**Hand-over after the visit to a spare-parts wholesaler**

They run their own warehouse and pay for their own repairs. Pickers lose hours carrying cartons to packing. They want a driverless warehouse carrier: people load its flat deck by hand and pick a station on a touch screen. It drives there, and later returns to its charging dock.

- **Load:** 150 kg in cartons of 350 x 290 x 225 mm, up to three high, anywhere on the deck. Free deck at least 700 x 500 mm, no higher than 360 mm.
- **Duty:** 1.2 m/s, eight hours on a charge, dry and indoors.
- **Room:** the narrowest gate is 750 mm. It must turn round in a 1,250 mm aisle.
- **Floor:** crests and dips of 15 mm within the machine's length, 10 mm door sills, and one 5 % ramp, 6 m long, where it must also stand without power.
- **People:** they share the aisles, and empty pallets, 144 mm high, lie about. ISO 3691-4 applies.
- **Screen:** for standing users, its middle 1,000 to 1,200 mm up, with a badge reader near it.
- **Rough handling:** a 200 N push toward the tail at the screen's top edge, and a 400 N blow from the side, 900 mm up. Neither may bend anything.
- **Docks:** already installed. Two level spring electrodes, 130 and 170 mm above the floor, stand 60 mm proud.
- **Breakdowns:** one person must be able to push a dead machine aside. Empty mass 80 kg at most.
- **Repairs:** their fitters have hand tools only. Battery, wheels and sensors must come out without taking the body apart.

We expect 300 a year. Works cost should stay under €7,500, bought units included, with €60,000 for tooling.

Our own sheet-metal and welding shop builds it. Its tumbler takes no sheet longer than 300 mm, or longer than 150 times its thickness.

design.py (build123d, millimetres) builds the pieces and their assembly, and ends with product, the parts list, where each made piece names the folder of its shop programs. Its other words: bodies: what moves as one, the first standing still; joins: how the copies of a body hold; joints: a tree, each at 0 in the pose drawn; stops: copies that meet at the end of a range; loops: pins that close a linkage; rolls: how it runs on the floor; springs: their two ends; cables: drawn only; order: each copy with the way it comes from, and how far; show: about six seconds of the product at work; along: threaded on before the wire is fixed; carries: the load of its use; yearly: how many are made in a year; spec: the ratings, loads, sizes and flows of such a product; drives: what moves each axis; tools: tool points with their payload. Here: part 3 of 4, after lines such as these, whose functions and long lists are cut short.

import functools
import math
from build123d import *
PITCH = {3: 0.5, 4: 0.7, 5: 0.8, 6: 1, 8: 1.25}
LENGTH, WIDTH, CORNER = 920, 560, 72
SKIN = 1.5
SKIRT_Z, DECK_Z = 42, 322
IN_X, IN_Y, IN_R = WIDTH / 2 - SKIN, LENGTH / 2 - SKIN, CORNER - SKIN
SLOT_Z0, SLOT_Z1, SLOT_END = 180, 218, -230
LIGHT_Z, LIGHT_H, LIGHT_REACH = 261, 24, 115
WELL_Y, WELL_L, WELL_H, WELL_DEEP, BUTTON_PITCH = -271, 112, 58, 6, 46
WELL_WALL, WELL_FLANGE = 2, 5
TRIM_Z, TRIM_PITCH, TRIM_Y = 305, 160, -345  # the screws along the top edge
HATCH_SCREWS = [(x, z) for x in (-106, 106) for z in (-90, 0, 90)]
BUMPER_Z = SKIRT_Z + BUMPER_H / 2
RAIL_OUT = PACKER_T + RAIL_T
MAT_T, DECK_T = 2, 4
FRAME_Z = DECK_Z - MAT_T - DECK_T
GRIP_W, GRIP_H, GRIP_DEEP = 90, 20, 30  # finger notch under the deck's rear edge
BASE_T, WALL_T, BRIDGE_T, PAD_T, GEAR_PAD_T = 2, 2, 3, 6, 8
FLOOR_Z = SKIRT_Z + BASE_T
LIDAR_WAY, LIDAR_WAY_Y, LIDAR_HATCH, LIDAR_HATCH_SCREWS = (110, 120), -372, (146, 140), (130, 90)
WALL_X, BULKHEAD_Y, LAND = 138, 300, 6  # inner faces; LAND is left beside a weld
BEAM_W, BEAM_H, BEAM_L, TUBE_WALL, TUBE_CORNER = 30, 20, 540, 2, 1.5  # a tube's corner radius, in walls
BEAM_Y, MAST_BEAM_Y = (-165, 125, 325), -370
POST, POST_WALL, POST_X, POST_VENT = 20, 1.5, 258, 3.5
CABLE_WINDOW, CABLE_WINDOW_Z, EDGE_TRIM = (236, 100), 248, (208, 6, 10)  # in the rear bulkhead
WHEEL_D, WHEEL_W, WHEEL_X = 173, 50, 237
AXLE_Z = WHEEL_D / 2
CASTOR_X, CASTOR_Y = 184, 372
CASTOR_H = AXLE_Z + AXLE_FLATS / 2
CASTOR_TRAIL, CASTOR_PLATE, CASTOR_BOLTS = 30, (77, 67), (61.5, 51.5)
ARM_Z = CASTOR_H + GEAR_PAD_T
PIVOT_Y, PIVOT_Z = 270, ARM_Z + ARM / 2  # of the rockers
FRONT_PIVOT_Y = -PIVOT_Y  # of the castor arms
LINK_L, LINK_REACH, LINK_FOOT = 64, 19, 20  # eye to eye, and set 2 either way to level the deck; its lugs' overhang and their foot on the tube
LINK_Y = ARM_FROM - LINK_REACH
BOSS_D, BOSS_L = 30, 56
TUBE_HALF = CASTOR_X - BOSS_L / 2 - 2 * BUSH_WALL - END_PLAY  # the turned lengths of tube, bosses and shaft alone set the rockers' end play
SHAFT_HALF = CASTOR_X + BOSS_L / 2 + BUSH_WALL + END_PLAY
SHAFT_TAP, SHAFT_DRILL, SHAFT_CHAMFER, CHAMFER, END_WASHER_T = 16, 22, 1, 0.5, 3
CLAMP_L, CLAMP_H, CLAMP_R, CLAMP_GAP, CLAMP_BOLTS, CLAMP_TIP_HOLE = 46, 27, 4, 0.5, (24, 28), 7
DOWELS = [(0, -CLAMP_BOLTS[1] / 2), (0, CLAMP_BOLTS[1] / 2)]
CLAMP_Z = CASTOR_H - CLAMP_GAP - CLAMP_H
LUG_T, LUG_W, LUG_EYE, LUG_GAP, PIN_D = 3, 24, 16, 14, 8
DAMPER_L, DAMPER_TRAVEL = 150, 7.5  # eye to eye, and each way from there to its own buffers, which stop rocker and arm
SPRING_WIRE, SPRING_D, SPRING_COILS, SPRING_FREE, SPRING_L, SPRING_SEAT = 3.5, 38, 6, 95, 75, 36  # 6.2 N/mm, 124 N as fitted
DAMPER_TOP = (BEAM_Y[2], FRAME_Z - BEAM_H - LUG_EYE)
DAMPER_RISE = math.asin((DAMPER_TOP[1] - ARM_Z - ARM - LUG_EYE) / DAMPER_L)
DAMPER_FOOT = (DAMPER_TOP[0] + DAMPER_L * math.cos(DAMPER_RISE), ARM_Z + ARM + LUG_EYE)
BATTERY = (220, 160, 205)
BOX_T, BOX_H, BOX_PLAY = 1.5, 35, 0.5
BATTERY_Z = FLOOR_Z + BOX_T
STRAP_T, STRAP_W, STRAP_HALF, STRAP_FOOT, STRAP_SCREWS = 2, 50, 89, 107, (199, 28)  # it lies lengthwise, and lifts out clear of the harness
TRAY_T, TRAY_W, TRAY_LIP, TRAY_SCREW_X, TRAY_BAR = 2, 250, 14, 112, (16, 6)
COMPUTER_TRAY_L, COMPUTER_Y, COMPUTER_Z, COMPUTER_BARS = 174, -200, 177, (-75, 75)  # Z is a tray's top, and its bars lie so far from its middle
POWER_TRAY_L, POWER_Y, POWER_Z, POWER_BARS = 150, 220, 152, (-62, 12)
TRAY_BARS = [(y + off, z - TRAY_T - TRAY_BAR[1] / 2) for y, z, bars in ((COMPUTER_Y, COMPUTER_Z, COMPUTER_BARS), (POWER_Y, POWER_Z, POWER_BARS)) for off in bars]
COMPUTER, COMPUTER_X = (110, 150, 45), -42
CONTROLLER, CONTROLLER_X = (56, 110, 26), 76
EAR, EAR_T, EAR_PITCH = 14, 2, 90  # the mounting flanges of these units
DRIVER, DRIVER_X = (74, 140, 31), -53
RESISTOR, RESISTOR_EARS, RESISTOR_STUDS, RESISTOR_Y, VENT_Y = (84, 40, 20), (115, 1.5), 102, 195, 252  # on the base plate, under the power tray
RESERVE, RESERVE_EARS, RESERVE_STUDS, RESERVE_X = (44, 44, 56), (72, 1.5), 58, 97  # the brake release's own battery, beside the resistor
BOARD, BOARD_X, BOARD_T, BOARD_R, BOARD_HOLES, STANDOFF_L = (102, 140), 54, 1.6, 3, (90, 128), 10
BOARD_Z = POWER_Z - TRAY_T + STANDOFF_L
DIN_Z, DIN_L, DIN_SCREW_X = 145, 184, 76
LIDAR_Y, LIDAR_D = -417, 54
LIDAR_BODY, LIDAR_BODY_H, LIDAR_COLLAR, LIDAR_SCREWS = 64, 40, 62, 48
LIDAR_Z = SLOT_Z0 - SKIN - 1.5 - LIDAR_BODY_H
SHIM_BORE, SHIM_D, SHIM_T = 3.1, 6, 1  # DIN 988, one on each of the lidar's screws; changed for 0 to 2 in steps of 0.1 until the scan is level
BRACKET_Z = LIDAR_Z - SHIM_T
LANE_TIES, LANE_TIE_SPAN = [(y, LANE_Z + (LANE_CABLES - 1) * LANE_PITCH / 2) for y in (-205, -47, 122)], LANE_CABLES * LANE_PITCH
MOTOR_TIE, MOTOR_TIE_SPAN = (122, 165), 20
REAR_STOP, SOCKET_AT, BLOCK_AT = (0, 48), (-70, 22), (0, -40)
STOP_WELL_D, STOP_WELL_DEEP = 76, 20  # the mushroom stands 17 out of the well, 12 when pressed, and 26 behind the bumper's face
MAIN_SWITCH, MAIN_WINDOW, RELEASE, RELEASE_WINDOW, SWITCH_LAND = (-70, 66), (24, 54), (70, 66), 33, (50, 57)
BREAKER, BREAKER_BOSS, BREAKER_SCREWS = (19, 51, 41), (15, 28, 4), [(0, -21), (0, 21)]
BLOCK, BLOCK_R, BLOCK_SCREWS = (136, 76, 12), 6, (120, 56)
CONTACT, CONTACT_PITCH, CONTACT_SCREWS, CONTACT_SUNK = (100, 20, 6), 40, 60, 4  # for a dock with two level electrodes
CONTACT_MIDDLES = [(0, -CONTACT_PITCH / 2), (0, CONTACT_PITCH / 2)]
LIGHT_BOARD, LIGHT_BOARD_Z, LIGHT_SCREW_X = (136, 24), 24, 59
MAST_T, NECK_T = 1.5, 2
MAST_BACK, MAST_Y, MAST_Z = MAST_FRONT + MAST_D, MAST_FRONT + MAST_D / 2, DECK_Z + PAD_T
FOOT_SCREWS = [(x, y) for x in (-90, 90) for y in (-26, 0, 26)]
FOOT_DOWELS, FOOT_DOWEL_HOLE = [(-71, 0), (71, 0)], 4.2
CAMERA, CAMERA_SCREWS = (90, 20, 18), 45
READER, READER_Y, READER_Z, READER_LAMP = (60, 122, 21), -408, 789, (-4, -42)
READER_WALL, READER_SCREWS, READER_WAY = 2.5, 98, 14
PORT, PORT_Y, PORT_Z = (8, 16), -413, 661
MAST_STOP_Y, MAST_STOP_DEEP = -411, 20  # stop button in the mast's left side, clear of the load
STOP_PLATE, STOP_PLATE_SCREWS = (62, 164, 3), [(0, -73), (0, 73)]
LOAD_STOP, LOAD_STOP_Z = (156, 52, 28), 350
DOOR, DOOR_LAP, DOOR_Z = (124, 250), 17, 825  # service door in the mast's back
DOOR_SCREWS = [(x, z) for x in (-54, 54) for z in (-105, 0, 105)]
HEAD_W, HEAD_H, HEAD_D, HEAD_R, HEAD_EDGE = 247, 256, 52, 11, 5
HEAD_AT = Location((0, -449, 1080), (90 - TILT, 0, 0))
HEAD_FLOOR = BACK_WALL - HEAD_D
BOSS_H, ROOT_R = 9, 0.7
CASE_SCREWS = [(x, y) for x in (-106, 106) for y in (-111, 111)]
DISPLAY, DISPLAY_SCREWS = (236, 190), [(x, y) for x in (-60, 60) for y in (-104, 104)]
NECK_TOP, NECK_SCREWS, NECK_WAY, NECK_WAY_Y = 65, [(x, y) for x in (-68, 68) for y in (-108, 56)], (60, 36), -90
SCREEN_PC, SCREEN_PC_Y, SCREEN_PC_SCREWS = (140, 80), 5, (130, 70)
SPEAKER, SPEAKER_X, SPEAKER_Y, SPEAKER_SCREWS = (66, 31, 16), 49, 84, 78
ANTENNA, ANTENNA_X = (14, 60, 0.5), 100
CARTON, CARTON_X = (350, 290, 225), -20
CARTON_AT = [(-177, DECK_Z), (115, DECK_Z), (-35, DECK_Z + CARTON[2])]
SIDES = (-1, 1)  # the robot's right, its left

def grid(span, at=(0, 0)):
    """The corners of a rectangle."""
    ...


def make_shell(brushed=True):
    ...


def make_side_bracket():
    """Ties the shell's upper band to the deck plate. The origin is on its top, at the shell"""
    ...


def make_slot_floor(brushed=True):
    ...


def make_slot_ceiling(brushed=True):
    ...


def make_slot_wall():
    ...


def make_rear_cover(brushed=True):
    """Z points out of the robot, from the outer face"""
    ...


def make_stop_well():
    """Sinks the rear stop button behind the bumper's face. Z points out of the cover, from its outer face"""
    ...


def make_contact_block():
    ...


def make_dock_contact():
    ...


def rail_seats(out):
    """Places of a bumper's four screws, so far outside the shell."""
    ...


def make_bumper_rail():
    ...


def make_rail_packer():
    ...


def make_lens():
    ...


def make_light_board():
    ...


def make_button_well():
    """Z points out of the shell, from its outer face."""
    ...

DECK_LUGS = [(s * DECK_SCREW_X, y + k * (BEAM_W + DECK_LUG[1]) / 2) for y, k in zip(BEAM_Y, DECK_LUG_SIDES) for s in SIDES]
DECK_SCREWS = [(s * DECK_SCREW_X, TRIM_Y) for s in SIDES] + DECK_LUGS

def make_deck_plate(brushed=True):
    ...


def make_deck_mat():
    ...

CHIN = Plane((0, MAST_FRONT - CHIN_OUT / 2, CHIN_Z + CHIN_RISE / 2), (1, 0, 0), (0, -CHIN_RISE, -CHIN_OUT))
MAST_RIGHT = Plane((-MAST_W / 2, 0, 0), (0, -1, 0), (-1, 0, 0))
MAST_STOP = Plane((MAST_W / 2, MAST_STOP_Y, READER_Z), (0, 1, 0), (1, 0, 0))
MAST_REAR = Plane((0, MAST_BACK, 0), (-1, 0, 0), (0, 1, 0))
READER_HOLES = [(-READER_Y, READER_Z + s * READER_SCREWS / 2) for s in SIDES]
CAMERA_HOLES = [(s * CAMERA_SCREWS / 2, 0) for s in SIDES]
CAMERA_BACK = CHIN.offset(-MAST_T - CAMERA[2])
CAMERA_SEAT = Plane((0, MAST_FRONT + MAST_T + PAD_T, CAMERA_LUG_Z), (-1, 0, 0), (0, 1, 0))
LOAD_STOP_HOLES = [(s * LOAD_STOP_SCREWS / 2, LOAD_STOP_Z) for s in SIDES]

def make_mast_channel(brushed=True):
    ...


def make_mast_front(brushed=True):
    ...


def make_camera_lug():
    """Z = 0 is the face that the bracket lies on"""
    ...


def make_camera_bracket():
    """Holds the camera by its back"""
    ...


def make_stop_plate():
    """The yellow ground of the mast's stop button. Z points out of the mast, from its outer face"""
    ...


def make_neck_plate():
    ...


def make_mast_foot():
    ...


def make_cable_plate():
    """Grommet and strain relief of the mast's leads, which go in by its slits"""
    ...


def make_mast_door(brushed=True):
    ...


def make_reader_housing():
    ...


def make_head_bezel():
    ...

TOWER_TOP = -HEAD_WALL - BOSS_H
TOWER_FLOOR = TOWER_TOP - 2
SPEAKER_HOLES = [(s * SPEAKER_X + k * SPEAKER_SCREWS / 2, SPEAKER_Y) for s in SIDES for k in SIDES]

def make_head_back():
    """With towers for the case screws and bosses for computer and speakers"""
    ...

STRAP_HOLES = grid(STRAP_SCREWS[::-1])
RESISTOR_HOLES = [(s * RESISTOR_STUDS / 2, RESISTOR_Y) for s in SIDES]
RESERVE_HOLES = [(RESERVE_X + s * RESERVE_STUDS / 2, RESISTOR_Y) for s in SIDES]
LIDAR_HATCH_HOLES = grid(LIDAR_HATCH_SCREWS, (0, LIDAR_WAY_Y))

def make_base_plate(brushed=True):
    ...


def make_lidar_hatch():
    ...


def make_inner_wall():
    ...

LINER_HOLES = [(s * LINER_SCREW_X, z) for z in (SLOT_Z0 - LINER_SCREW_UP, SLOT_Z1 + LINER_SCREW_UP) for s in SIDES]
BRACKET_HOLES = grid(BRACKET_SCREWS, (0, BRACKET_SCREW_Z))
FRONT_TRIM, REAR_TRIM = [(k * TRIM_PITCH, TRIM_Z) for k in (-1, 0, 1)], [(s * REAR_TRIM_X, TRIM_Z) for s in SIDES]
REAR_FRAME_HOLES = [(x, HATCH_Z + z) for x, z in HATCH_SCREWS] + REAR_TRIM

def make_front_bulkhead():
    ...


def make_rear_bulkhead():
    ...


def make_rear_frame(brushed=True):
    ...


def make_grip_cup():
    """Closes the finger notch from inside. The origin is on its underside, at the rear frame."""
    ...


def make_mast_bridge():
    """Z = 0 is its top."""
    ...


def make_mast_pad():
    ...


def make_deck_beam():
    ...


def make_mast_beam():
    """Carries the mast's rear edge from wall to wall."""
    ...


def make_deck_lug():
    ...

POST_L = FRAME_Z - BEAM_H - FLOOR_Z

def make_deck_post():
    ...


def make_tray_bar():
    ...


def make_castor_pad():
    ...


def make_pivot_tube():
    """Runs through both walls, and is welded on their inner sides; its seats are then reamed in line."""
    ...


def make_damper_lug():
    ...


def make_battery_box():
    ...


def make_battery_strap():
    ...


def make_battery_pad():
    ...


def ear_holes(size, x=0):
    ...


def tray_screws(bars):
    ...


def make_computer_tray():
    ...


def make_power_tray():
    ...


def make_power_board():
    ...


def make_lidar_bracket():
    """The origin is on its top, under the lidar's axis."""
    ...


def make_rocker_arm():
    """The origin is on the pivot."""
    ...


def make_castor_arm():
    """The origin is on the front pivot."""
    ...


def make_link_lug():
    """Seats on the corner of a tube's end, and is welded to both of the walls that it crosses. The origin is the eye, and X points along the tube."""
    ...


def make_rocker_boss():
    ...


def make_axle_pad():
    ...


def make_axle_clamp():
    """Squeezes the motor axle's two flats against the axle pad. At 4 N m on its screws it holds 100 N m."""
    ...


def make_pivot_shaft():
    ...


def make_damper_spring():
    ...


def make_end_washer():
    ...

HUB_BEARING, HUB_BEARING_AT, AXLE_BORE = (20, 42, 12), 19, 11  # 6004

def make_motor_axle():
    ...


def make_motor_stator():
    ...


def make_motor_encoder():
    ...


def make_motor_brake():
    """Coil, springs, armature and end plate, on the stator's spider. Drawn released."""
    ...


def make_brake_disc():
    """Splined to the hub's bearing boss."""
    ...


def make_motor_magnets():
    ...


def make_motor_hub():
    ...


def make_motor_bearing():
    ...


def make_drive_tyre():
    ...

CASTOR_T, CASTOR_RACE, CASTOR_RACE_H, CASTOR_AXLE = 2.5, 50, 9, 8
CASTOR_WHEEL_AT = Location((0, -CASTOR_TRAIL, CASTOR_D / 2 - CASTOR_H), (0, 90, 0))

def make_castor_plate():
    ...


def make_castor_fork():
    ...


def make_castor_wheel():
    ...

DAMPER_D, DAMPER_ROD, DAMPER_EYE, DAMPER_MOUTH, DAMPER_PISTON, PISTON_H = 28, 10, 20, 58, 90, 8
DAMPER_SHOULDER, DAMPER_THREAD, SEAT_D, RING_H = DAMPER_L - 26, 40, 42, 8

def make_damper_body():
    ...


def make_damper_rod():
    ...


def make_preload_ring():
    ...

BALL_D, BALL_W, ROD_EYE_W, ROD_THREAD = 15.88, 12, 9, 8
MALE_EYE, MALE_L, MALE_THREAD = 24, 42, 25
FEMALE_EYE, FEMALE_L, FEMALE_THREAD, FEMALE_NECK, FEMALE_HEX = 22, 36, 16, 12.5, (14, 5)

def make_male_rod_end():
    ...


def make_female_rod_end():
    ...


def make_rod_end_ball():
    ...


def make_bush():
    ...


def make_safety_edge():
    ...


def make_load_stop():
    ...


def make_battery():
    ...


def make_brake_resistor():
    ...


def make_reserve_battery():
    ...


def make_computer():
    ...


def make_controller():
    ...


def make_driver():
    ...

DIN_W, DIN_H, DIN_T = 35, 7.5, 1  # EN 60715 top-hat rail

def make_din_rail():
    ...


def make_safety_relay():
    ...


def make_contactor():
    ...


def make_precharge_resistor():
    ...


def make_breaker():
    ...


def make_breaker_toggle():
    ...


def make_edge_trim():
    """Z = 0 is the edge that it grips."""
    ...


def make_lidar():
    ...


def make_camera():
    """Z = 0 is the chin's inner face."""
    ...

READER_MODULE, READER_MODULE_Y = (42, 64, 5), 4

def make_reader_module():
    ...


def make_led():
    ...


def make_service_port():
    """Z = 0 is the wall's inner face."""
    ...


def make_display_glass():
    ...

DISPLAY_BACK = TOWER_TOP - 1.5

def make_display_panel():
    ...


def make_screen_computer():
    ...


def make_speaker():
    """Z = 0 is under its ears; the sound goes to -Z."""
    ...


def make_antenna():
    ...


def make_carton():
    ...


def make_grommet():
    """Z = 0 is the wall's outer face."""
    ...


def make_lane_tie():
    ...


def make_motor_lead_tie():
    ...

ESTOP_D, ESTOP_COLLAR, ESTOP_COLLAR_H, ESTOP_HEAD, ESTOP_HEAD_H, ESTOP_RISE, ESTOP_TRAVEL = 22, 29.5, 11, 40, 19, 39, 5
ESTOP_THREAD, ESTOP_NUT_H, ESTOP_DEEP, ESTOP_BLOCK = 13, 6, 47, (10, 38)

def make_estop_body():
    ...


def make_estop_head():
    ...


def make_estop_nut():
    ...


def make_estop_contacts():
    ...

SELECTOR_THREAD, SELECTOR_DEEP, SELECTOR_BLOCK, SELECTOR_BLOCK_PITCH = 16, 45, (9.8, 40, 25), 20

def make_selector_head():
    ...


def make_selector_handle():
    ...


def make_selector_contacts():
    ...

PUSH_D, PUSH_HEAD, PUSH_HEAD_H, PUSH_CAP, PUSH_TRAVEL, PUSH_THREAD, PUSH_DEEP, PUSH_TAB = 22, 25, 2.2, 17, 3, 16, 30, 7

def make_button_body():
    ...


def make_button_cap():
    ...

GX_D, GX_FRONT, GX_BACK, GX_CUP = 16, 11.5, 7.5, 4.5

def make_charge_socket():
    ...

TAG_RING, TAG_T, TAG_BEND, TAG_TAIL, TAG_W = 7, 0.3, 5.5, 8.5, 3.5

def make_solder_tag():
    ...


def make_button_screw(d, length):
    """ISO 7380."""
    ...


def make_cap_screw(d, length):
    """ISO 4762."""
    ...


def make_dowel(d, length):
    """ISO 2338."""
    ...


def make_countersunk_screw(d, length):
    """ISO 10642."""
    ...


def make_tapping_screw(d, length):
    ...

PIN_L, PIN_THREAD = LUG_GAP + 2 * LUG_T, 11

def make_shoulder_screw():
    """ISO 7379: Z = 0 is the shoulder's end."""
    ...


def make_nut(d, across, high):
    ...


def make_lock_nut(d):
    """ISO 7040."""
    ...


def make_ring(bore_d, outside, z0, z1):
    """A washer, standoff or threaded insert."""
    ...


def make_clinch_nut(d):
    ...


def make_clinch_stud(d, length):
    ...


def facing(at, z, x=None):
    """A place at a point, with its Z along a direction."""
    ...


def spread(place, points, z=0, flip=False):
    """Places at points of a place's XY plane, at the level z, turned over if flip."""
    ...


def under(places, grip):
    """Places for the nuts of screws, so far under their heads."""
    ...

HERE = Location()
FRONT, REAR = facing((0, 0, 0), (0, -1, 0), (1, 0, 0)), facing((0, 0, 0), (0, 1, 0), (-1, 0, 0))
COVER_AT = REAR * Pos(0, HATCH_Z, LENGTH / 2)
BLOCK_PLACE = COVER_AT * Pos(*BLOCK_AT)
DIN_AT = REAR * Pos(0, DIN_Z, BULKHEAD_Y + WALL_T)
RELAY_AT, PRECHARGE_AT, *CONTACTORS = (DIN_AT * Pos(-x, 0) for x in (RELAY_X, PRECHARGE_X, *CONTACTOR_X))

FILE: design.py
BREAKER_AT, RELEASE_AT = COVER_AT * Pos(*MAIN_SWITCH, -SKIN - WALL_T), COVER_AT * Pos(*RELEASE, -SKIN)
DOOR_AT = REAR * Pos(0, DOOR_Z, MAST_BACK)
READER_AT = MAST_RIGHT.location * Pos(-READER_Y, READER_Z)
PORT_AT = MAST_RIGHT.location * Pos(-PORT_Y, PORT_Z, -MAST_T)
CAMERA_AT = CHIN.location * Pos(0, 0, -MAST_T)
WELL_AT = facing((-WIDTH / 2, WELL_Y, LIGHT_Z), (-1, 0, 0), (0, -1, 0))
LIDAR_AT, BRACKET_AT = Pos(0, LIDAR_Y, LIDAR_Z), Pos(0, LIDAR_Y, BRACKET_Z)
BATTERY_AT, STRAP_AT, RESISTOR_AT = Pos(0, 0, BATTERY_Z), Location((0, 0, FLOOR_Z), (0, 0, 90)), Pos(0, RESISTOR_Y, FLOOR_Z)
RESERVE_AT = Pos(RESERVE_X, RESISTOR_Y, FLOOR_Z)
COMPUTER_TRAY_AT, POWER_TRAY_AT = Pos(0, COMPUTER_Y, COMPUTER_Z), Pos(0, POWER_Y, POWER_Z)
COMPUTER_AT, CONTROLLER_AT, DRIVER_AT = COMPUTER_TRAY_AT * Pos(COMPUTER_X, 0), COMPUTER_TRAY_AT * Pos(CONTROLLER_X, 0), POWER_TRAY_AT * Pos(DRIVER_X, 0)
BOARD_AT = Pos(BOARD_X, POWER_Y, BOARD_Z)
SCREEN_PC_AT = HEAD_AT * Pos(0, SCREEN_PC_Y, HEAD_FLOOR + BOSS_H)
BUMPERS = [Location((0, 0, BUMPER_Z), (0, 0, turn)) for turn in (0, 180)]
CORNERS = [(sx, sy) for sy in SIDES for sx in SIDES]  # front right, front left, rear right, rear left
CORNER_NAMES = ["front right", "front left", "rear right", "rear left"]
LENSES = [facing((sx * (WIDTH / 2 - CORNER), sy * (LENGTH / 2 - CORNER), LIGHT_Z), (sx, sy, 0), (-sy, sx, 0)) for sx, sy in CORNERS]
CASTORS = [Location((sx * CASTOR_X, sy * CASTOR_Y, CASTOR_H), (0, 0, 90 + 90 * sy)) for sx, sy in CORNERS]
MOTORS = [facing((s * WHEEL_X, 0, AXLE_Z), (s, 0, 0), (0, s, 0)) for s in SIDES]
PIVOTS = [facing((s * CASTOR_X, y, PIVOT_Z), (s, 0, 0), (0, s, 0)) for y in (PIVOT_Y, FRONT_PIVOT_Y) for s in SIDES]  # the rockers', then the arms'
PIVOT_AXES = [Location((0, y, PIVOT_Z), (0, 90, 0)) for y in (PIVOT_Y, FRONT_PIVOT_Y)]
BUSHES = [p * Rot(turn, 0, 0) * Pos(0, 0, BOSS_L / 2) for p in PIVOTS for turn in (0, 180)] + [p * Pos(0, 0, TUBE_HALF - CASTOR_X) for p in PIVOTS]
DAMPERS = [Location((s * CASTOR_X, *DAMPER_FOOT), (90 - math.degrees(DAMPER_RISE), 0, 0)) for s in SIDES]
EYES = [facing((s * CASTOR_X, *eye), (s, 0, 0), (0, s * way, 0)) for eye, way in ((DAMPER_FOOT, 1), (DAMPER_TOP, -1)) for s in SIDES]  # the rockers', then the frame's
LINK_TOPS = [Pos(s * CASTOR_X, LINK_Y, PIVOT_Z + LINK_L / 2) for s in SIDES]
LINK_FEET = [top * Location((0, 0, -LINK_L), (180, 0, 0)) for top in LINK_TOPS]
LINK_EYES = [facing(end.position, (s, 0, 0)) for end, s in zip(LINK_TOPS + LINK_FEET, 2 * SIDES)]  # the rockers', then the arms'
LINK_LUGS = [end * facing((k * (LUG_GAP + LUG_T) / 2, 0, 0), (1, 0, 0), (0, 1, 0)) for end in LINK_TOPS + LINK_FEET for k in SIDES]
ESTOPS = [MAST_STOP.location * Pos(0, 0, -MAST_STOP_DEEP), COVER_AT * Pos(*REAR_STOP, -STOP_WELL_DEEP)]
BUTTONS = [WELL_AT * Pos(s * BUTTON_PITCH / 2, 0, -WELL_DEEP) for s in SIDES]  # power, reset

SIDE_BRACKETS = [Location((s * IN_X, TRIM_Y, FRAME_Z), (0, 0, 90 - 90 * s)) for s in SIDES]
SIDE_TRIM = [facing((s * WIDTH / 2, TRIM_Y, TRIM_Z), (s, 0, 0)) for s in SIDES]
RAIL_SEATS = [bumper * seat for bumper in BUMPERS for seat in rail_seats(RAIL_OUT)]
DIN_SEATS = spread(DIN_AT, [(s * DIN_SCREW_X, 0) for s in SIDES], DIN_T)
DECK_SEATS = spread(HERE, DECK_SCREWS, FRAME_Z + DECK_T)
TAGS = spread(BLOCK_PLACE, CONTACT_MIDDLES, BLOCK[2] - CONTACT_SUNK, True)
NECK_WASHER = (5.3, 20, 0, 1.2)  # spreads a pull on the head over the plastic

# Each kind of fastener: what is bought, and its places with Z toward the side that it comes from.
# Screws into metal have a thread-locking patch (DIN 267-28); thin sheet has clinch nuts or studs, pressed in before it is welded.
FASTENERS = {
    "Shaft screw": ("ISO4762 M8x16", [p * Pos(0, 0, SHAFT_HALF - CASTOR_X + END_WASHER_T) for p in PIVOTS]),

    "Clamp screw": ("ISO4762 M6x35", [p for s in SIDES for p in spread(Pos(s * CASTOR_X, 0), grid(CLAMP_BOLTS), CLAMP_Z, True)]),
    "Clamp dowel": ("ISO2338 4x16", [p for s in SIDES for p in spread(Pos(s * CASTOR_X, 0), DOWELS, ARM_Z, True)]),
    "Castor screw": ("ISO7380 M8x12", [p for castor in CASTORS for p in spread(castor, grid(CASTOR_BOLTS), -CASTOR_T, True)]),
    "Pin washer": ("ISO7089 M6", [eye * Location((0, 0, -PIN_L / 2), (180, 0, 0)) for eye in EYES + LINK_EYES]),
    "Pin nut": ("ISO7040 M6", [eye * Location((0, 0, -PIN_L / 2 - 1.6), (180, 0, 0)) for eye in EYES + LINK_EYES]),
    "Link nut": ("ISO4035 M8", [top * Location((0, 0, -FEMALE_L), (180, 0, 90)) for top in LINK_TOPS]),
    "Base stud": ("STUD M5x12", spread(HERE, STRAP_HOLES + RESISTOR_HOLES + RESERVE_HOLES, SKIRT_Z)),
    "Rail nut": ("CLINCH M4", under(RAIL_SEATS, RAIL_OUT + SKIN + BASE_T)),
    "Hatch nut": ("CLINCH M4", spread(HERE, LIDAR_HATCH_HOLES, FLOOR_Z)),
    "Bulkhead nut": ("CLINCH M4", spread(FRONT, LINER_HOLES + BRACKET_HOLES, BULKHEAD_Y, True)),
    "DIN rail nut": ("CLINCH M4", under(DIN_SEATS, DIN_T + WALL_T)),
    "Rear frame nut": ("CLINCH M4", spread(REAR, REAR_FRAME_HOLES, IN_Y - WALL_T, True)),
    "Bridge nut": ("CLINCH M4", spread(FRONT, FRONT_TRIM, IN_Y - BRIDGE_T, True)),
    "Side nut": ("CLINCH M4", under(SIDE_TRIM, SKIN + TRAY_T) + under(DECK_SEATS[:2], DECK_T + TRAY_T)),
    "Hatch screw": ("ISO7380 M4x6", spread(HERE, LIDAR_HATCH_HOLES, SKIRT_Z - SKIN, True)),
    "Strap nut": ("ISO7040 M5", spread(HERE, STRAP_HOLES, FLOOR_Z + STRAP_T)),
    "Resistor nut": ("ISO7040 M5", spread(HERE, RESISTOR_HOLES, FLOOR_Z + RESISTOR_EARS[1])),
    "Reserve battery nut": ("ISO7040 M5", spread(HERE, RESERVE_HOLES, FLOOR_Z + RESERVE_EARS[1])),
    "Computer tray screw": ("ISO7380 M5x10", spread(COMPUTER_TRAY_AT, tray_screws(COMPUTER_BARS))),
    "Power tray screw": ("ISO7380 M5x10", spread(POWER_TRAY_AT, tray_screws(POWER_BARS))),
    "Computer nut": ("CLINCH M4", spread(COMPUTER_AT, ear_holes(COMPUTER), -TRAY_T, True) + spread(CONTROLLER_AT, ear_holes(CONTROLLER), -TRAY_T, True)),
    "Computer screw": ("ISO7380 M4x8", spread(COMPUTER_AT, ear_holes(COMPUTER), EAR_T) + spread(CONTROLLER_AT, ear_holes(CONTROLLER), EAR_T)),
    "Driver nut": ("CLINCH M4", spread(DRIVER_AT, ear_holes(DRIVER), -TRAY_T, True)),
    "Driver screw": ("ISO7380 M4x8", spread(DRIVER_AT, ear_holes(DRIVER), EAR_T)),
    "Board standoff": ("STANDOFF M3x10", spread(BOARD_AT, grid(BOARD_HOLES), -STANDOFF_L)),
    "Board screw": ("ISO7380 M3x6", spread(BOARD_AT, grid(BOARD_HOLES), BOARD_T)),
    "DIN rail screw": ("ISO7380 M4x6", DIN_SEATS),
    "Breaker screw": ("ISO7380 M3x6", spread(BREAKER_AT, BREAKER_SCREWS, WALL_T)),
    "Liner screw": ("ISO7380 M4x6", spread(FRONT, LINER_HOLES, BULKHEAD_Y + WALL_T + SKIN)),
    "Lidar screw": ("ISO7380 M3x8", spread(BRACKET_AT, grid((LIDAR_SCREWS, LIDAR_SCREWS)), -TRAY_T, True)),
    "Bracket screw": ("ISO7380 M4x8", spread(FRONT, BRACKET_HOLES, BULKHEAD_Y + WALL_T + TRAY_T)),
    "Shell screw": ("ISO7380 M4x8", spread(FRONT, FRONT_TRIM, LENGTH / 2) + spread(REAR, REAR_TRIM, LENGTH / 2) + SIDE_TRIM),
    "Rail screw": ("ISO10642 M4x12", RAIL_SEATS),
    "Light screw": ("TAPPING 2.9x9.5", [p for lens in LENSES for p in spread(lens, [(s * LIGHT_SCREW_X, 0) for s in SIDES], LIGHT_BOARD_Z - BOARD_T, True)]),
    "Contact screw": ("ISO7380 M4x14", spread(BLOCK_PLACE, grid((CONTACT_SCREWS, CONTACT_PITCH)), 0, True)),
    "Tag screw": ("ISO7380 M4x6", [tag * Pos(0, 0, TAG_T) for tag in TAGS]),
    "Block screw": ("ISO7380 M4x12", spread(BLOCK_PLACE, grid(BLOCK_SCREWS), -SKIN, True)),
    "Cover screw": ("ISO7380 M4x6", spread(COVER_AT, HATCH_SCREWS)),
    "Deck screw": ("ISO10642 M4x10", DECK_SEATS),
    "Mast dowel": ("ISO2338 4x16", spread(Pos(0, MAST_Y), FOOT_DOWELS, FRAME_Z)),
    "Mast screw": ("ISO7380 M6x16", spread(Pos(0, MAST_Y), FOOT_SCREWS, MAST_Z)),
    "Door nut": ("CLINCH M4", spread(DOOR_AT, DOOR_SCREWS, -MAST_T, True)),
    "Door screw": ("ISO7380 M4x6", spread(DOOR_AT, DOOR_SCREWS, MAST_T)),
    "Load stop nut": ("CLINCH M5", spread(MAST_REAR.location, LOAD_STOP_HOLES, -MAST_T, True)),
    "Load stop screw": ("ISO7380 M5x12", spread(MAST_REAR.location, LOAD_STOP_HOLES, 6)),
    "Stop plate nut": ("CLINCH M4", spread(MAST_STOP.location, STOP_PLATE_SCREWS, -MAST_T, True)),
    "Stop plate screw": ("ISO7380 M4x8", spread(MAST_STOP.location, STOP_PLATE_SCREWS, STOP_PLATE[2])),
    "Camera screw": ("ISO7380 M3x6", spread(CAMERA_BACK.location, CAMERA_HOLES, -TRAY_T, True)),
    "Camera bracket screw": ("ISO7380 M4x6", spread(CAMERA_SEAT.location, CAMERA_HOLES, TRAY_T)),
    "Reader insert": ("INSERT M3x4", spread(MAST_RIGHT.location, READER_HOLES, 0, True)),
    "Reader screw": ("ISO7380 M3x6", spread(MAST_RIGHT.location, READER_HOLES, -MAST_T, True)),
    "Neck stud": ("STUD M5x15", spread(HEAD_AT, NECK_SCREWS, -HEAD_D - NECK_T)),
    "Neck nut": ("ISO7040 M5", spread(HEAD_AT, NECK_SCREWS, HEAD_FLOOR + NECK_WASHER[3])),
    "Screen computer screw": ("TAPPING 2.9x9.5", spread(SCREEN_PC_AT, grid(SCREEN_PC_SCREWS), BOARD_T)),
    "Speaker screw": ("TAPPING 2.9x9.5", spread(HEAD_AT, SPEAKER_HOLES, HEAD_FLOOR + BOSS_H + 1.5)),
    "Display screw": ("TAPPING 2.9x9.5", spread(HEAD_AT, DISPLAY_SCREWS, DISPLAY_BACK, True)),
    "Case insert": ("INSERT M3x4", spread(HEAD_AT, CASE_SCREWS, TOWER_TOP, True)),
    "Case screw": ("ISO7380 M3x6", spread(HEAD_AT, CASE_SCREWS, TOWER_FLOOR, True)),
}


@functools.cache
def make_fastener(bought):
    kind, size = bought.split()
    sizes = [float(v) for v in size.lstrip("M").split("x")]
    return {"ISO7380": make_button_screw, "ISO4762": make_cap_screw, "ISO10642": make_countersunk_screw, "ISO2338": make_dowel,
            "TAPPING": make_tapping_screw, "CLINCH": make_clinch_nut, "STUD": make_clinch_stud, "ISO7040": make_lock_nut,
            "ISO4035": lambda d: make_nut(d, 13, 4), "ISO7089": lambda d: make_ring(6.4, 12, 0, 1.6), "STANDOFF": lambda d, l: make_ring(d, 4.2, 0, l),
            "INSERT": lambda d, l: make_ring(d, d + 1, -l, 0)}[kind](*sizes)


def fasteners(name):
    bought, places = FASTENERS[name]
    return [place * make_fastener(bought) for place in places]


def at(places, piece):
    return [place * piece for place in places]


if __name__ == "__main__":
    assembly = Compound(children=[
        Pos(0, 0, SKIRT_Z) * make_base_plate(),  # Base plate-1
        *at([Pos(s * (WALL_X + WALL_T / 2), 0) for s in SIDES], make_inner_wall()),  # Inner wall
        Pos(0, -BULKHEAD_Y - WALL_T / 2) * make_front_bulkhead(),  # Front bulkhead-1
        Pos(0, BULKHEAD_Y + WALL_T / 2) * make_rear_bulkhead(),  # Rear bulkhead-1
        Pos(0, IN_Y - WALL_T / 2) * make_rear_frame(),  # Rear frame-1
        Pos(0, IN_Y - WALL_T, FRAME_Z - GRIP_H - SKIN) * make_grip_cup(),  # Grip cup-1
        Pos(0, 0, FRAME_Z) * make_mast_bridge(),  # Mast bridge-1
        Pos(0, MAST_Y, FRAME_Z) * make_mast_pad(),  # Mast pad-1
        Pos(0, MAST_BEAM_Y, FRAME_Z - BRIDGE_T - BEAM_H / 2) * make_mast_beam(),  # Mast beam-1
        *at(spread(HERE, DECK_LUGS, FRAME_Z), make_deck_lug()),  # Deck lug
        *at([Pos(0, y, FRAME_Z - BEAM_H / 2) for y in BEAM_Y], make_deck_beam()),  # Deck beam
        *at([Pos(s * POST_X, y, FLOOR_Z + POST_L / 2) for y in BEAM_Y[:2] for s in SIDES], make_deck_post()),  # Deck post
        *at([Pos(0, y, z) for y, z in TRAY_BARS], make_tray_bar()),  # Tray bar
        *at(PIVOT_AXES, make_pivot_tube()),  # Pivot tube
        *at([eye * Pos(0, 0, k * (LUG_GAP + LUG_T) / 2) for eye in EYES for k in SIDES], make_damper_lug()),  # Damper lug
        Pos(0, 0, FLOOR_Z) * make_battery_box(),  # Battery box-1
        *at([Pos(s * CASTOR_X, PIVOT_Y, PIVOT_Z) for s in SIDES], make_rocker_arm()),  # Rocker arm
        *at([Pos(s * CASTOR_X, FRONT_PIVOT_Y, PIVOT_Z) for s in SIDES], make_castor_arm()),  # Castor arm
        *at(PIVOTS, make_rocker_boss()),  # Rocker boss
        *at(LINK_LUGS, make_link_lug()),  # Link lug
        *at([Pos(s * CASTOR_X, 0, CASTOR_H) for s in SIDES], make_axle_pad()),  # Axle pad
        *at(CASTORS, make_castor_pad()),  # Castor pad
        *at(BUSHES, make_bush()),  # Pivot bush
        *at(PIVOT_AXES, make_pivot_shaft()),  # Pivot shaft
        *at([p * Pos(0, 0, SHAFT_HALF - CASTOR_X) for p in PIVOTS], make_end_washer()),  # End washer
        *at(DAMPERS, make_damper_body()),  # Damper body
        *at(DAMPERS, make_damper_rod()),  # Damper rod
        *at([p * Pos(0, 0, SPRING_SEAT) for p in DAMPERS], make_damper_spring()),  # Damper spring
        *at([p * Pos(0, 0, SPRING_SEAT + SPRING_L) for p in DAMPERS], make_preload_ring()),  # Preload ring
        *at([eye * Pos(0, 0, -PIN_L / 2) for eye in EYES], make_shoulder_screw()),  # Damper pin
        *at(LINK_TOPS, make_female_rod_end()),  # Upper rod end
        *at(LINK_TOPS, make_rod_end_ball()),  # Upper ball
        *at(LINK_FEET, make_male_rod_end()),  # Lower rod end
        *at(LINK_FEET, make_rod_end_ball()),  # Lower ball
        *at([eye * Pos(0, 0, -PIN_L / 2) for eye in LINK_EYES], make_shoulder_screw()),  # Link pin
        *at([Pos(s * CASTOR_X, 0, CLAMP_Z) for s in SIDES], make_axle_clamp()),  # Axle clamp
        *at(MOTORS, make_motor_axle()),  # Motor axle
        *at(MOTORS, make_motor_stator()),  # Motor stator
        *at(MOTORS, make_motor_encoder()),  # Motor encoder
        *at(MOTORS, make_motor_brake()),  # Motor brake
        *at(MOTORS, make_brake_disc()),  # Brake disc
        *at(MOTORS, make_motor_magnets()),  # Motor rotor
        *at(MOTORS, make_motor_hub()),  # Motor hub
        *at([m * Pos(0, 0, k * HUB_BEARING_AT) for m in MOTORS for k in SIDES], make_motor_bearing()),  # Motor bearing
        *at(MOTORS, make_drive_tyre()),  # Drive tyre
        *at(CASTORS, make_castor_plate()),  # Castor plate
        *at(CASTORS, make_castor_fork()),  # Castor fork
        *at([c * CASTOR_WHEEL_AT for c in CASTORS], make_castor_wheel()),  # Castor wheel
        BATTERY_AT * make_battery(),  # Battery-1
        STRAP_AT * Pos(0, 0, BOX_T + BATTERY[2]) * make_battery_pad(),  # Battery pad-1
        STRAP_AT * make_battery_strap(),  # Battery strap-1
        RESISTOR_AT * make_brake_resistor(),  # Brake resistor-1
        RESERVE_AT * make_reserve_battery(),  # Reserve battery-1
        COMPUTER_TRAY_AT * make_computer_tray(),  # Computer tray-1
        COMPUTER_AT * make_computer(),  # Navigation computer-1
        CONTROLLER_AT * make_controller(),  # Motion controller-1
        POWER_TRAY_AT * make_power_tray(),  # Power tray-1
        DRIVER_AT * make_driver(),  # Servo driver-1
        BOARD_AT * make_power_board(),  # Power board-1
        DIN_AT * make_din_rail(),  # DIN rail-1
        RELAY_AT * make_safety_relay(),  # Safety relay-1
        *at(CONTACTORS, make_contactor()),  # Contactor
        PRECHARGE_AT * make_precharge_resistor(),  # Precharge resistor-1
        BREAKER_AT * make_breaker(),  # Breaker-1
        BREAKER_AT * make_breaker_toggle(),  # Breaker toggle-1
        RELEASE_AT * make_selector_head(),  # Brake release head-1
        RELEASE_AT * make_selector_handle(),  # Brake release handle-1
        RELEASE_AT * Pos(0, 0, -WALL_T) * make_estop_nut(),  # Brake release nut-1
        RELEASE_AT * make_selector_contacts(),  # Brake release contacts-1
        Pos(0, BULKHEAD_Y + WALL_T / 2, CABLE_WINDOW_Z - CABLE_WINDOW[1] / 2) * make_edge_trim(),  # Edge trim-1
        *at([facing((s * (WALL_X + WALL_T), *spot), (s, 0, 0), (0, 0, 1)) for s in SIDES for spot in LANE_TIES], make_lane_tie()),  # Lane tie
        *at([facing((s * (WALL_X + WALL_T), *MOTOR_TIE), (s, 0, 0), (0, 1, 0)) for s in SIDES], make_motor_lead_tie()),  # Motor lead tie
        Pos(0, 0, SLOT_Z0) * make_slot_floor(),  # Slot floor-1
        Pos(0, 0, SLOT_Z0) * make_slot_wall(),  # Slot wall-1
        Pos(0, 0, SLOT_Z1) * make_slot_ceiling(),  # Slot ceiling-1
        BRACKET_AT * make_lidar_bracket(),  # Lidar bracket-1
        *at(spread(BRACKET_AT, grid((LIDAR_SCREWS, LIDAR_SCREWS))), make_ring(SHIM_BORE, SHIM_D, 0, SHIM_T)),  # Lidar shim
        LIDAR_AT * make_lidar(),  # Lidar-1
        Pos(0, LIDAR_WAY_Y, SKIRT_Z - SKIN) * make_lidar_hatch(),  # Lidar hatch-1
        HERE * make_shell(),  # Shell-1
        *at(SIDE_BRACKETS, make_side_bracket()),  # Side bracket
        *at(BUMPERS, make_rail_packer()),  # Rail packer
        *at(BUMPERS, make_bumper_rail()),  # Bumper rail
        *at(BUMPERS, make_safety_edge()),  # Safety edge
        *at(LENSES, make_lens()),  # Lens
        *at([lens * Pos(0, 0, LIGHT_BOARD_Z - BOARD_T) for lens in LENSES], make_light_board()),  # Light board
        WELL_AT * make_button_well(),  # Button well-1
        *at(BUTTONS, make_button_body()),  # Button body
        *at(BUTTONS, make_button_cap()),  # Button cap
        *at([b * Pos(0, 0, -WELL_WALL - 3) for b in BUTTONS], make_nut(PUSH_D, 25, 3)),  # Button nut
        COVER_AT * make_rear_cover(),  # Rear cover-1
        COVER_AT * Pos(*REAR_STOP) * make_stop_well(),  # Stop well-1
        BLOCK_PLACE * make_contact_block(),  # Contact block-1
        *at(spread(BLOCK_PLACE, CONTACT_MIDDLES, BLOCK[2] - CONTACT_SUNK), make_dock_contact()),  # Dock contact
        *at(TAGS, make_solder_tag()),  # Solder tag
        COVER_AT * Pos(*SOCKET_AT, -SKIN) * make_charge_socket(),  # Charge socket-1
        COVER_AT * Pos(*SOCKET_AT) * make_nut(GX_D, 18, 2),  # Charge socket nut-1
        *at(ESTOPS, make_estop_body()),  # Stop button body
        *at(ESTOPS, make_estop_head()),  # Stop button head
        *at([p * Pos(0, 0, -WELL_WALL) for p in ESTOPS], make_estop_nut()),  # Stop button nut
        *at(ESTOPS, make_estop_contacts()),  # Stop button contacts
        Pos(0, 0, FRAME_Z) * make_deck_plate(),  # Deck plate-1
        Pos(0, 0, FRAME_Z + DECK_T) * make_deck_mat(),  # Deck mat-1
        Pos(0, MAST_Y, FRAME_Z) * make_cable_plate(),  # Cable plate-1
        Pos(0, MAST_Y, DECK_Z) * make_mast_foot(),  # Mast foot-1
        HERE * make_mast_channel(),  # Mast channel-1
        HERE * make_mast_front(),  # Mast front-1
        HERE * make_neck_plate(),  # Neck plate-1
        DOOR_AT * make_mast_door(),  # Mast door-1
        MAST_REAR.location * Pos(0, LOAD_STOP_Z) * make_load_stop(),  # Load stop-1
        MAST_STOP.location * make_stop_plate(),  # Stop plate-1
        CAMERA_SEAT.location * make_camera_lug(),  # Camera lug-1
        HERE * make_camera_bracket(),  # Camera bracket-1
        CAMERA_AT * make_camera(),  # Depth camera-1
        PORT_AT * make_service_port(),  # Service port-1
        READER_AT * make_grommet(),  # Grommet-1
        READER_AT * make_reader_housing(),  # Reader housing-1
        READER_AT * Pos(0, READER_MODULE_Y, READER[2] - READER_WALL) * make_reader_module(),  # Card reader-1
        READER_AT * Pos(*READER_LAMP, READER[2] - 7.5) * make_led(),  # Reader lamp-1
        HEAD_AT * make_head_back(),  # Head back-1
        *at(spread(HEAD_AT, NECK_SCREWS, HEAD_FLOOR), make_ring(*NECK_WASHER)),  # Neck washer
        HEAD_AT * make_head_bezel(),  # Head bezel-1
        HEAD_AT * make_display_glass(),  # Display glass-1
        HEAD_AT * make_display_panel(),  # Display panel-1
        SCREEN_PC_AT * make_screen_computer(),  # Screen computer-1
        *at(spread(HEAD_AT, [(s * SPEAKER_X, SPEAKER_Y) for s in SIDES], HEAD_FLOOR + BOSS_H), make_speaker()),  # Speaker
        *at(spread(HEAD_AT, [(s * ANTENNA_X, SCREEN_PC_Y) for s in SIDES], HEAD_FLOOR), make_antenna()),  # Antenna
        *at([Pos(CARTON_X, y, z) for y, z in CARTON_AT], make_carton()),  # Carton
        *fasteners("Shaft screw"),  # Shaft screw
        *fasteners("Clamp screw"),  # Clamp screw
        *fasteners("Clamp dowel"),  # Clamp dowel
        *fasteners("Castor screw"),  # Castor screw
        *fasteners("Pin washer"),  # Pin washer
        *fasteners("Pin nut"),  # Pin nut
        *fasteners("Link nut"),  # Link nut
        *fasteners("Base stud"),  # Base stud
        *fasteners("Rail nut"),  # Rail nut
        *fasteners("Hatch nut"),  # Hatch nut
        *fasteners("Bulkhead nut"),  # Bulkhead nut
        *fasteners("DIN rail nut"),  # DIN rail nut
        *fasteners("Rear frame nut"),  # Rear frame nut
        *fasteners("Bridge nut"),  # Bridge nut
        *fasteners("Side nut"),  # Side nut
        *fasteners("Hatch screw"),  # Hatch screw
        *fasteners("Strap nut"),  # Strap nut
        *fasteners("Resistor nut"),  # Resistor nut
        *fasteners("Reserve battery nut"),  # Reserve battery nut
        *fasteners("Computer tray screw"),  # Computer tray screw
        *fasteners("Power tray screw"),  # Power tray screw
        *fasteners("Computer nut"),  # Computer nut
        *fasteners("Computer screw"),  # Computer screw
        *fasteners("Driver nut"),  # Driver nut
        *fasteners("Driver screw"),  # Driver screw
        *fasteners("Board standoff"),  # Board standoff
        *fasteners("Board screw"),  # Board screw
        *fasteners("DIN rail screw"),  # DIN rail screw
        *fasteners("Breaker screw"),  # Breaker screw
        *fasteners("Liner screw"),  # Liner screw
        *fasteners("Lidar screw"),  # Lidar screw
        *fasteners("Bracket screw"),  # Bracket screw
        *fasteners("Shell screw"),  # Shell screw
        *fasteners("Rail screw"),  # Rail screw
        *fasteners("Light screw"),  # Light screw
        *fasteners("Contact screw"),  # Contact screw
        *fasteners("Tag screw"),  # Tag screw
        *fasteners("Block screw"),  # Block screw
        *fasteners("Cover screw"),  # Cover screw
        *fasteners("Deck screw"),  # Deck screw
        *fasteners("Mast dowel"),  # Mast dowel
        *fasteners("Mast screw"),  # Mast screw
        *fasteners("Door nut"),  # Door nut
        *fasteners("Door screw"),  # Door screw
        *fasteners("Load stop nut"),  # Load stop nut
        *fasteners("Load stop screw"),  # Load stop screw
        *fasteners("Stop plate nut"),  # Stop plate nut
        *fasteners("Stop plate screw"),  # Stop plate screw
        *fasteners("Camera screw"),  # Camera screw
        *fasteners("Camera bracket screw"),  # Camera bracket screw
        *fasteners("Reader insert"),  # Reader insert
        *fasteners("Reader screw"),  # Reader screw
        *fasteners("Neck stud"),  # Neck stud
        *fasteners("Neck nut"),  # Neck nut
        *fasteners("Screen computer screw"),  # Screen computer screw
        *fasteners("Speaker screw"),  # Speaker screw
        *fasteners("Display screw"),  # Display screw
        *fasteners("Case insert"),  # Case insert
        *fasteners("Case screw"),  # Case screw
    ])


# ---------------------------------------------------------------- product

def copies(name, *numbers):
    """Names of copies; of a fastener, all of them if no number is given."""
    return [f"{name}-{n}" for n in numbers or range(1, len(FASTENERS[name][1]) + 1)]


def point(place, x=0, y=0, z=0):
    return [round(v, 2) for v in (place * Location((x, y, z))).position]


def way(place, length=1):
    """A place's Z, as a direction or a move."""
    return [round(v * length, 4) for v in Plane(place).z_dir]

def made(material, finish, *names):
    return {name: {"folder": name.lower().replace(" ", "_"), "material": material, "finish": finish} for name in names}


def unit(bought, *parts):
    """The parts of one bought unit: name, material, finish, grams, and threads if any."""
    return {name: {"bought": bought, "material": material, "finish": finish, "grams": grams, **({"threads": threads[0]} if threads else {})}
            for name, material, finish, grams, *threads in parts}


def thread(male, d, z0, z1, points=((0, 0),), pitch=None):
    return [{"male": male, "d": d, "pitch": pitch or PITCH[d], "from": [x, y, z0], "to": [x, y, z1]} for x, y in points]


ORANGE, DARK = "#f5741c paint", "#33363a paint"
STEEL, SHEET, ALLOY = "mild steel S235", "steel DC01", "aluminium 5052-H32"
HUB_MOTOR = "servo hub motor 24 V 350 W, 173 x 50 tyre, 6 N m rated, 18 peak, 4096-count encoder, spring-applied brake 12 N m with coil economiser, IP65"
PIECES = {
    **made(STEEL, DARK, "Base plate", "Inner wall", "Front bulkhead", "Rear bulkhead", "Rear frame", "Mast bridge", "Mast pad", "Mast beam", "Deck beam",
           "Deck lug", "Deck post", "Grip cup", "Tray bar", "Castor arm", "Pivot tube", "Damper lug", "Link lug", "Battery box", "Rocker arm",
           "Rocker boss", "Axle pad", "Castor pad"),
    **made(ALLOY, ORANGE, "Shell", "Slot floor", "Slot wall", "Slot ceiling", "Rear cover"),
    **made(SHEET, ORANGE, "Mast channel", "Mast front", "Neck plate", "Mast door"),
    **made(ALLOY, "aluminium", "Computer tray", "Power tray", "Lidar bracket", "Lidar hatch", "Side bracket", "Rail packer", "Camera bracket"),
    **made(STEEL, ORANGE, "Mast foot", "Camera lug"),
    **made("steel C45", "blackened steel", "Pivot shaft"),
    **made("spring steel", "zinc steel", "Damper spring"),
    **made(STEEL, "zinc steel", "End washer", "Battery strap"),
    **made("foam", "black foam", "Battery pad"),
    **made("aluminium 6061-T6", "aluminium", "Axle clamp"),
    **made(ALLOY, "black anodised aluminium", "Bumper rail"),
    **made("aluminium 6061-T6", "aluminium", "Deck plate"),
    **made("rubber NBR", "#3a3c40 rubber", "Deck mat", "Cable plate"),
    **made("PC", "#19f08c plastic", "Lens"),
    **made("PA12", ORANGE, "Button well"),
    **made("PA12", "yellow paint", "Stop well", "Stop plate"),
    **made("ABS", ORANGE, "Reader housing"),
    **made("ABS", ORANGE, "Head bezel"),
    **made("ABS", ORANGE, "Head back"),
    **made("acetal (POM)", "black plastic", "Contact block"),
    **made("brass C260", "nickel", "Dock contact"),
    **made("FR4", "green", "Power board"),
    **made("FR4", "white", "Light board"),
    **unit(HUB_MOTOR, ("Motor axle", "steel", "steel", 170), ("Motor stator", "electrical steel and copper", "copper", 1500),
           ("Motor encoder", "FR4", "green plastic", 20), ("Motor brake", "steel and copper", "zinc steel", 620), ("Brake disc", "steel", "dark grey steel", 50),
           ("Motor rotor", "steel and magnets", "dark grey steel", 400), ("Motor hub", "aluminium", "black paint", 960),
           ("Motor bearing", "bearing steel", "steel", 70), ("Drive tyre", "rubber", "black rubber", 620)),
    **unit("swivel castor, top plate 77 x 67, 75 x 32 polyurethane, 94 high, 100 kg", ("Castor plate", "zinc steel", "zinc steel", 150),
           ("Castor fork", "zinc steel", "zinc steel", 190), ("Castor wheel", "polyurethane", "black rubber", 110)),
    **unit("coil-over damper 150 mm eye to eye at mid stroke, 15 mm stroke between its own buffers",
           ("Damper body", "aluminium", "black anodised aluminium", 130, thread(True, DAMPER_D, DAMPER_SHOULDER - DAMPER_THREAD, DAMPER_SHOULDER, pitch=1.5)),
           ("Damper rod", "steel", "chrome", 110),
           ("Preload ring", "aluminium", "black anodised aluminium", 15, thread(False, DAMPER_D, 0, RING_H, pitch=1.5))),
    **unit("flanged composite bush 20 x 23 x 16.5, flange 30", ("Pivot bush", "mild steel strip with sintered bronze and PTFE lining", "tin-plated steel", 16)),
    **unit("shoulder screw 8 x 20, M6, ISO 7379, 12.9",
           *[(name, "alloy steel 12.9", "blackened steel", 15, thread(True, 6, 0, -PIN_THREAD)) for name in ("Damper pin", "Link pin")]),
    **unit("PTFE-lined rod end, tapped M8, ball 8 x 12, 10 kN static",
           ("Upper rod end", "zinc steel", "zinc steel", 32.7, thread(False, ROD_THREAD, -FEMALE_L, FEMALE_THREAD - FEMALE_L)),
           ("Upper ball", "bearing steel", "chrome", 10.3)),
    **unit("PTFE-lined rod end, stud M8, ball 8 x 12, 10 kN static",
           ("Lower rod end", "zinc steel", "zinc steel", 21.7, thread(True, ROD_THREAD, -MALE_L, MALE_THREAD - MALE_L)),
           ("Lower ball", "bearing steel", "chrome", 10.3)),
    **unit("safety edge 45 x 26 with 8k2 end resistor, bent to shape, clip foot", ("Safety edge", "rubber", "#2b2c2e rubber", 740)),
    **unit("rubber buffer block 156 x 52 x 28 with steel backing", ("Load stop", "rubber", "black rubber", 260)),
    **unit("LiFePO4 battery 25.6 V 36 Ah with protection board (BMS), thermistor, 60 A fuse, CAN and shrouded keyed sockets",
           ("Battery", "ABS", "#23407a plastic", 7800)),
    **unit("fanless navigation computer 12 V 25 W", ("Navigation computer", "aluminium", "black anodised aluminium", 850)),
    **unit("motion controller with inertial sensor, CAN, 24 V 3 W", ("Motion controller", "aluminium", "grey anodised aluminium", 180)),
    **unit("two-channel servo driver 20 to 48 V, 15 A rated and 30 A peak a channel, CAN, 24 V logic supply, stop input, encoder outputs, brake chopper",
           ("Servo driver", "aluminium", "black anodised aluminium", 430)),
    **unit("aluminium-cased brake resistor 2 ohm, 60 W rated, 600 W for 5 s", ("Brake resistor", "aluminium", "aluminium", 150)),
    **unit("LiFePO4 pack 25.6 V 0.6 Ah, 2 A peak, with protection board and two mounting ears", ("Reserve battery", "PA6", "black plastic", 210)),
    **unit("top-hat rail EN 60715 35 x 7.5, 184 long", ("DIN rail", "zinc steel", "zinc steel", 60)),
    **unit("configurable safety relay 24 V 4 W, PL d, for stop buttons, 8k2 edges and a scanner, with a speed and direction monitor for two encoders, "
           "contactor feedback, field select outputs and four safe 2 A outputs, rail clip", ("Safety relay", "PA6", "yellow plastic", 350)),
    **unit("DC contactor 24 V coil 3 W with suppressor, 50 A, mirror contact, rail clip", ("Contactor", "PA6", "grey plastic", 280)),
    **unit("precharge resistor 22 ohm, 50 J a pulse, with thermal cut-out, rail clip", ("Precharge resistor", "PA6", "grey plastic", 60)),
    **unit("panel circuit breaker switch 40 A 65 V DC, toggle, two M3 inserts",
           ("Breaker", "PA6", "black plastic", 70, thread(False, 3, -6, 0, BREAKER_SCREWS)), ("Breaker toggle", "PA6", "red plastic", 2)),
    **unit("selector switch for a 22.3 hole, two latching positions, 1 NO and 1 NC contact, 10 A",
           ("Brake release head", "pa6", "black plastic", 12, thread(True, ESTOP_D, -SELECTOR_THREAD, -WALL_T, pitch=1.5)),
           ("Brake release handle", "pa6", "black plastic", 7),
           ("Brake release nut", "pa6", "grey plastic", 2.5, thread(False, ESTOP_D, -ESTOP_NUT_H, 0, pitch=1.5)),
           ("Brake release contacts", "pa6", "grey plastic", 31)),
    **unit("adhesive-lined edge trim 6 x 10 for 2 mm sheet, 208 long", ("Edge trim", "rubber", "black rubber", 14)),
    **unit("single-line time-of-flight safety lidar, 25 m, Ethernet, two safe outputs, inputs that select its protective field, 24 V 3 W",
           ("Lidar", "PC", "#1d2228 plastic", 190, thread(False, 3, 0, 8, grid((LIDAR_SCREWS, LIDAR_SCREWS))))),
    **unit("depth camera module, USB, view at least 40 deg high, 5 V 2 W", ("Depth camera", "aluminium", "black plastic", 60, thread(False, 3, -CAMERA[2], 6 - CAMERA[2], CAMERA_HOLES))),
    **unit("RFID card reader module, USB, 5 V 0.5 W", ("Card reader", "FR4", "green plastic", 15)),
    **unit("USB type A panel socket with adhesive flange", ("Service port", "ABS", "grey plastic", 5)),
    **unit("open-frame touch display 10.1 inch 1280 x 800, 12 V 5 W", ("Display glass", "glass", "#08090b plastic", 250),
           ("Display panel", "zinc steel", "zinc steel", 380)),
    **unit("single-board screen computer with Wi-Fi and 4G, 12 V 8 W", ("Screen computer", "FR4", "green plastic", 110)),
    **unit("box loudspeaker 66 x 31, 4 ohm, 10 W", ("Speaker", "ABS", "black plastic", 40)),
    **unit("adhesive foil antenna 60 x 14", ("Antenna", "PET", "black plastic", 1)),
    **unit("charging socket GX16, 3 pins, 7 A", ("Charge socket", "zinc alloy, nickel plated", "nickel", 12, thread(True, GX_D, 0, GX_FRONT, pitch=1)),
           ("Charge socket nut", "brass, nickel plated", "nickel", 1.4, thread(False, GX_D, 0, 2, pitch=1))),
    **unit("emergency stop button for a 22.3 hole, 40 mm mushroom, twist release, 2 NC contacts",
           ("Stop button body", "pa6", "black plastic", 14, thread(True, ESTOP_D, -ESTOP_THREAD, -0.5, pitch=1.5)),
           ("Stop button head", "pa6", "red plastic", 14),
           ("Stop button nut", "pa6", "grey plastic", 4, thread(False, ESTOP_D, -ESTOP_NUT_H, 0, pitch=1.5)),
           ("Stop button contacts", "pa6", "grey plastic", 28)),
    **unit("stainless push button for a 22 mm hole, momentary, 5 A, light ring 24 V",
           ("Button body", "stainless steel 304", "stainless steel", 29, thread(True, PUSH_D, 0, -PUSH_THREAD, pitch=1)),
           ("Button cap", "stainless steel 304", "stainless steel", 5), ("Button nut", "nickel brass", "nickel", 5, thread(False, PUSH_D, 0, 3, pitch=1))),
    **unit("cable grommet for a 14 mm hole, bore 6", ("Grommet", "rubber", "black rubber", 1.2)),
    **{name: {"bought": "nylon cable tie 4.8 x 160", "material": "PA6", "finish": "black plastic", "grams": 1, "flexible": True}
       for name in ("Lane tie", "Motor lead tie")},
    "Solder tag": {"bought": "solder tag M4, tail bent up 90 deg", "material": "brass, tinned", "finish": "tinned", "grams": 0.15},
    "Neck washer": {"bought": "large or penny washer M5, 20 x 1.2, zinc steel", "material": "mild steel", "finish": "zinc steel", "grams": 2.7},
    "Lidar shim": {"bought": "shim ring 3 x 6 x 1, steel, DIN 988", "material": "steel strip, cold rolled", "finish": "steel", "grams": 0.16},
    "Reader lamp": {"bought": "LED 5", "finish": "white plastic"},
    "Carton": {"bought": "shipping carton 350 x 290 x 225", "material": "card", "finish": "#d9a659 card", "grams": 350, "prop": True},
    **{name: {"bought": bought} for name, (bought, places) in FASTENERS.items()},
}


def pairs(name, numbers, other, kind):
    return [[copy, other, kind] for copy in copies(name, *numbers)]


def swing(stroke):
    """A rocker's angle when its damper is so much longer than drawn."""
    a, b = (math.dist((PIVOT_Y, PIVOT_Z), eye) for eye in (DAMPER_FOOT, DAMPER_TOP))
    drawn, moved = (math.acos((a * a + b * b - length * length) / (2 * a * b)) for length in (DAMPER_L, DAMPER_L + stroke))
    return round(math.degrees(drawn - moved), 3)


SWING = [swing(DAMPER_TRAVEL), swing(-DAMPER_TRAVEL)]
BODIES, JOINTS, JOINS, STOPPED, LOOPS, SPRINGS = {"frame": []}, [], [], [], [], []
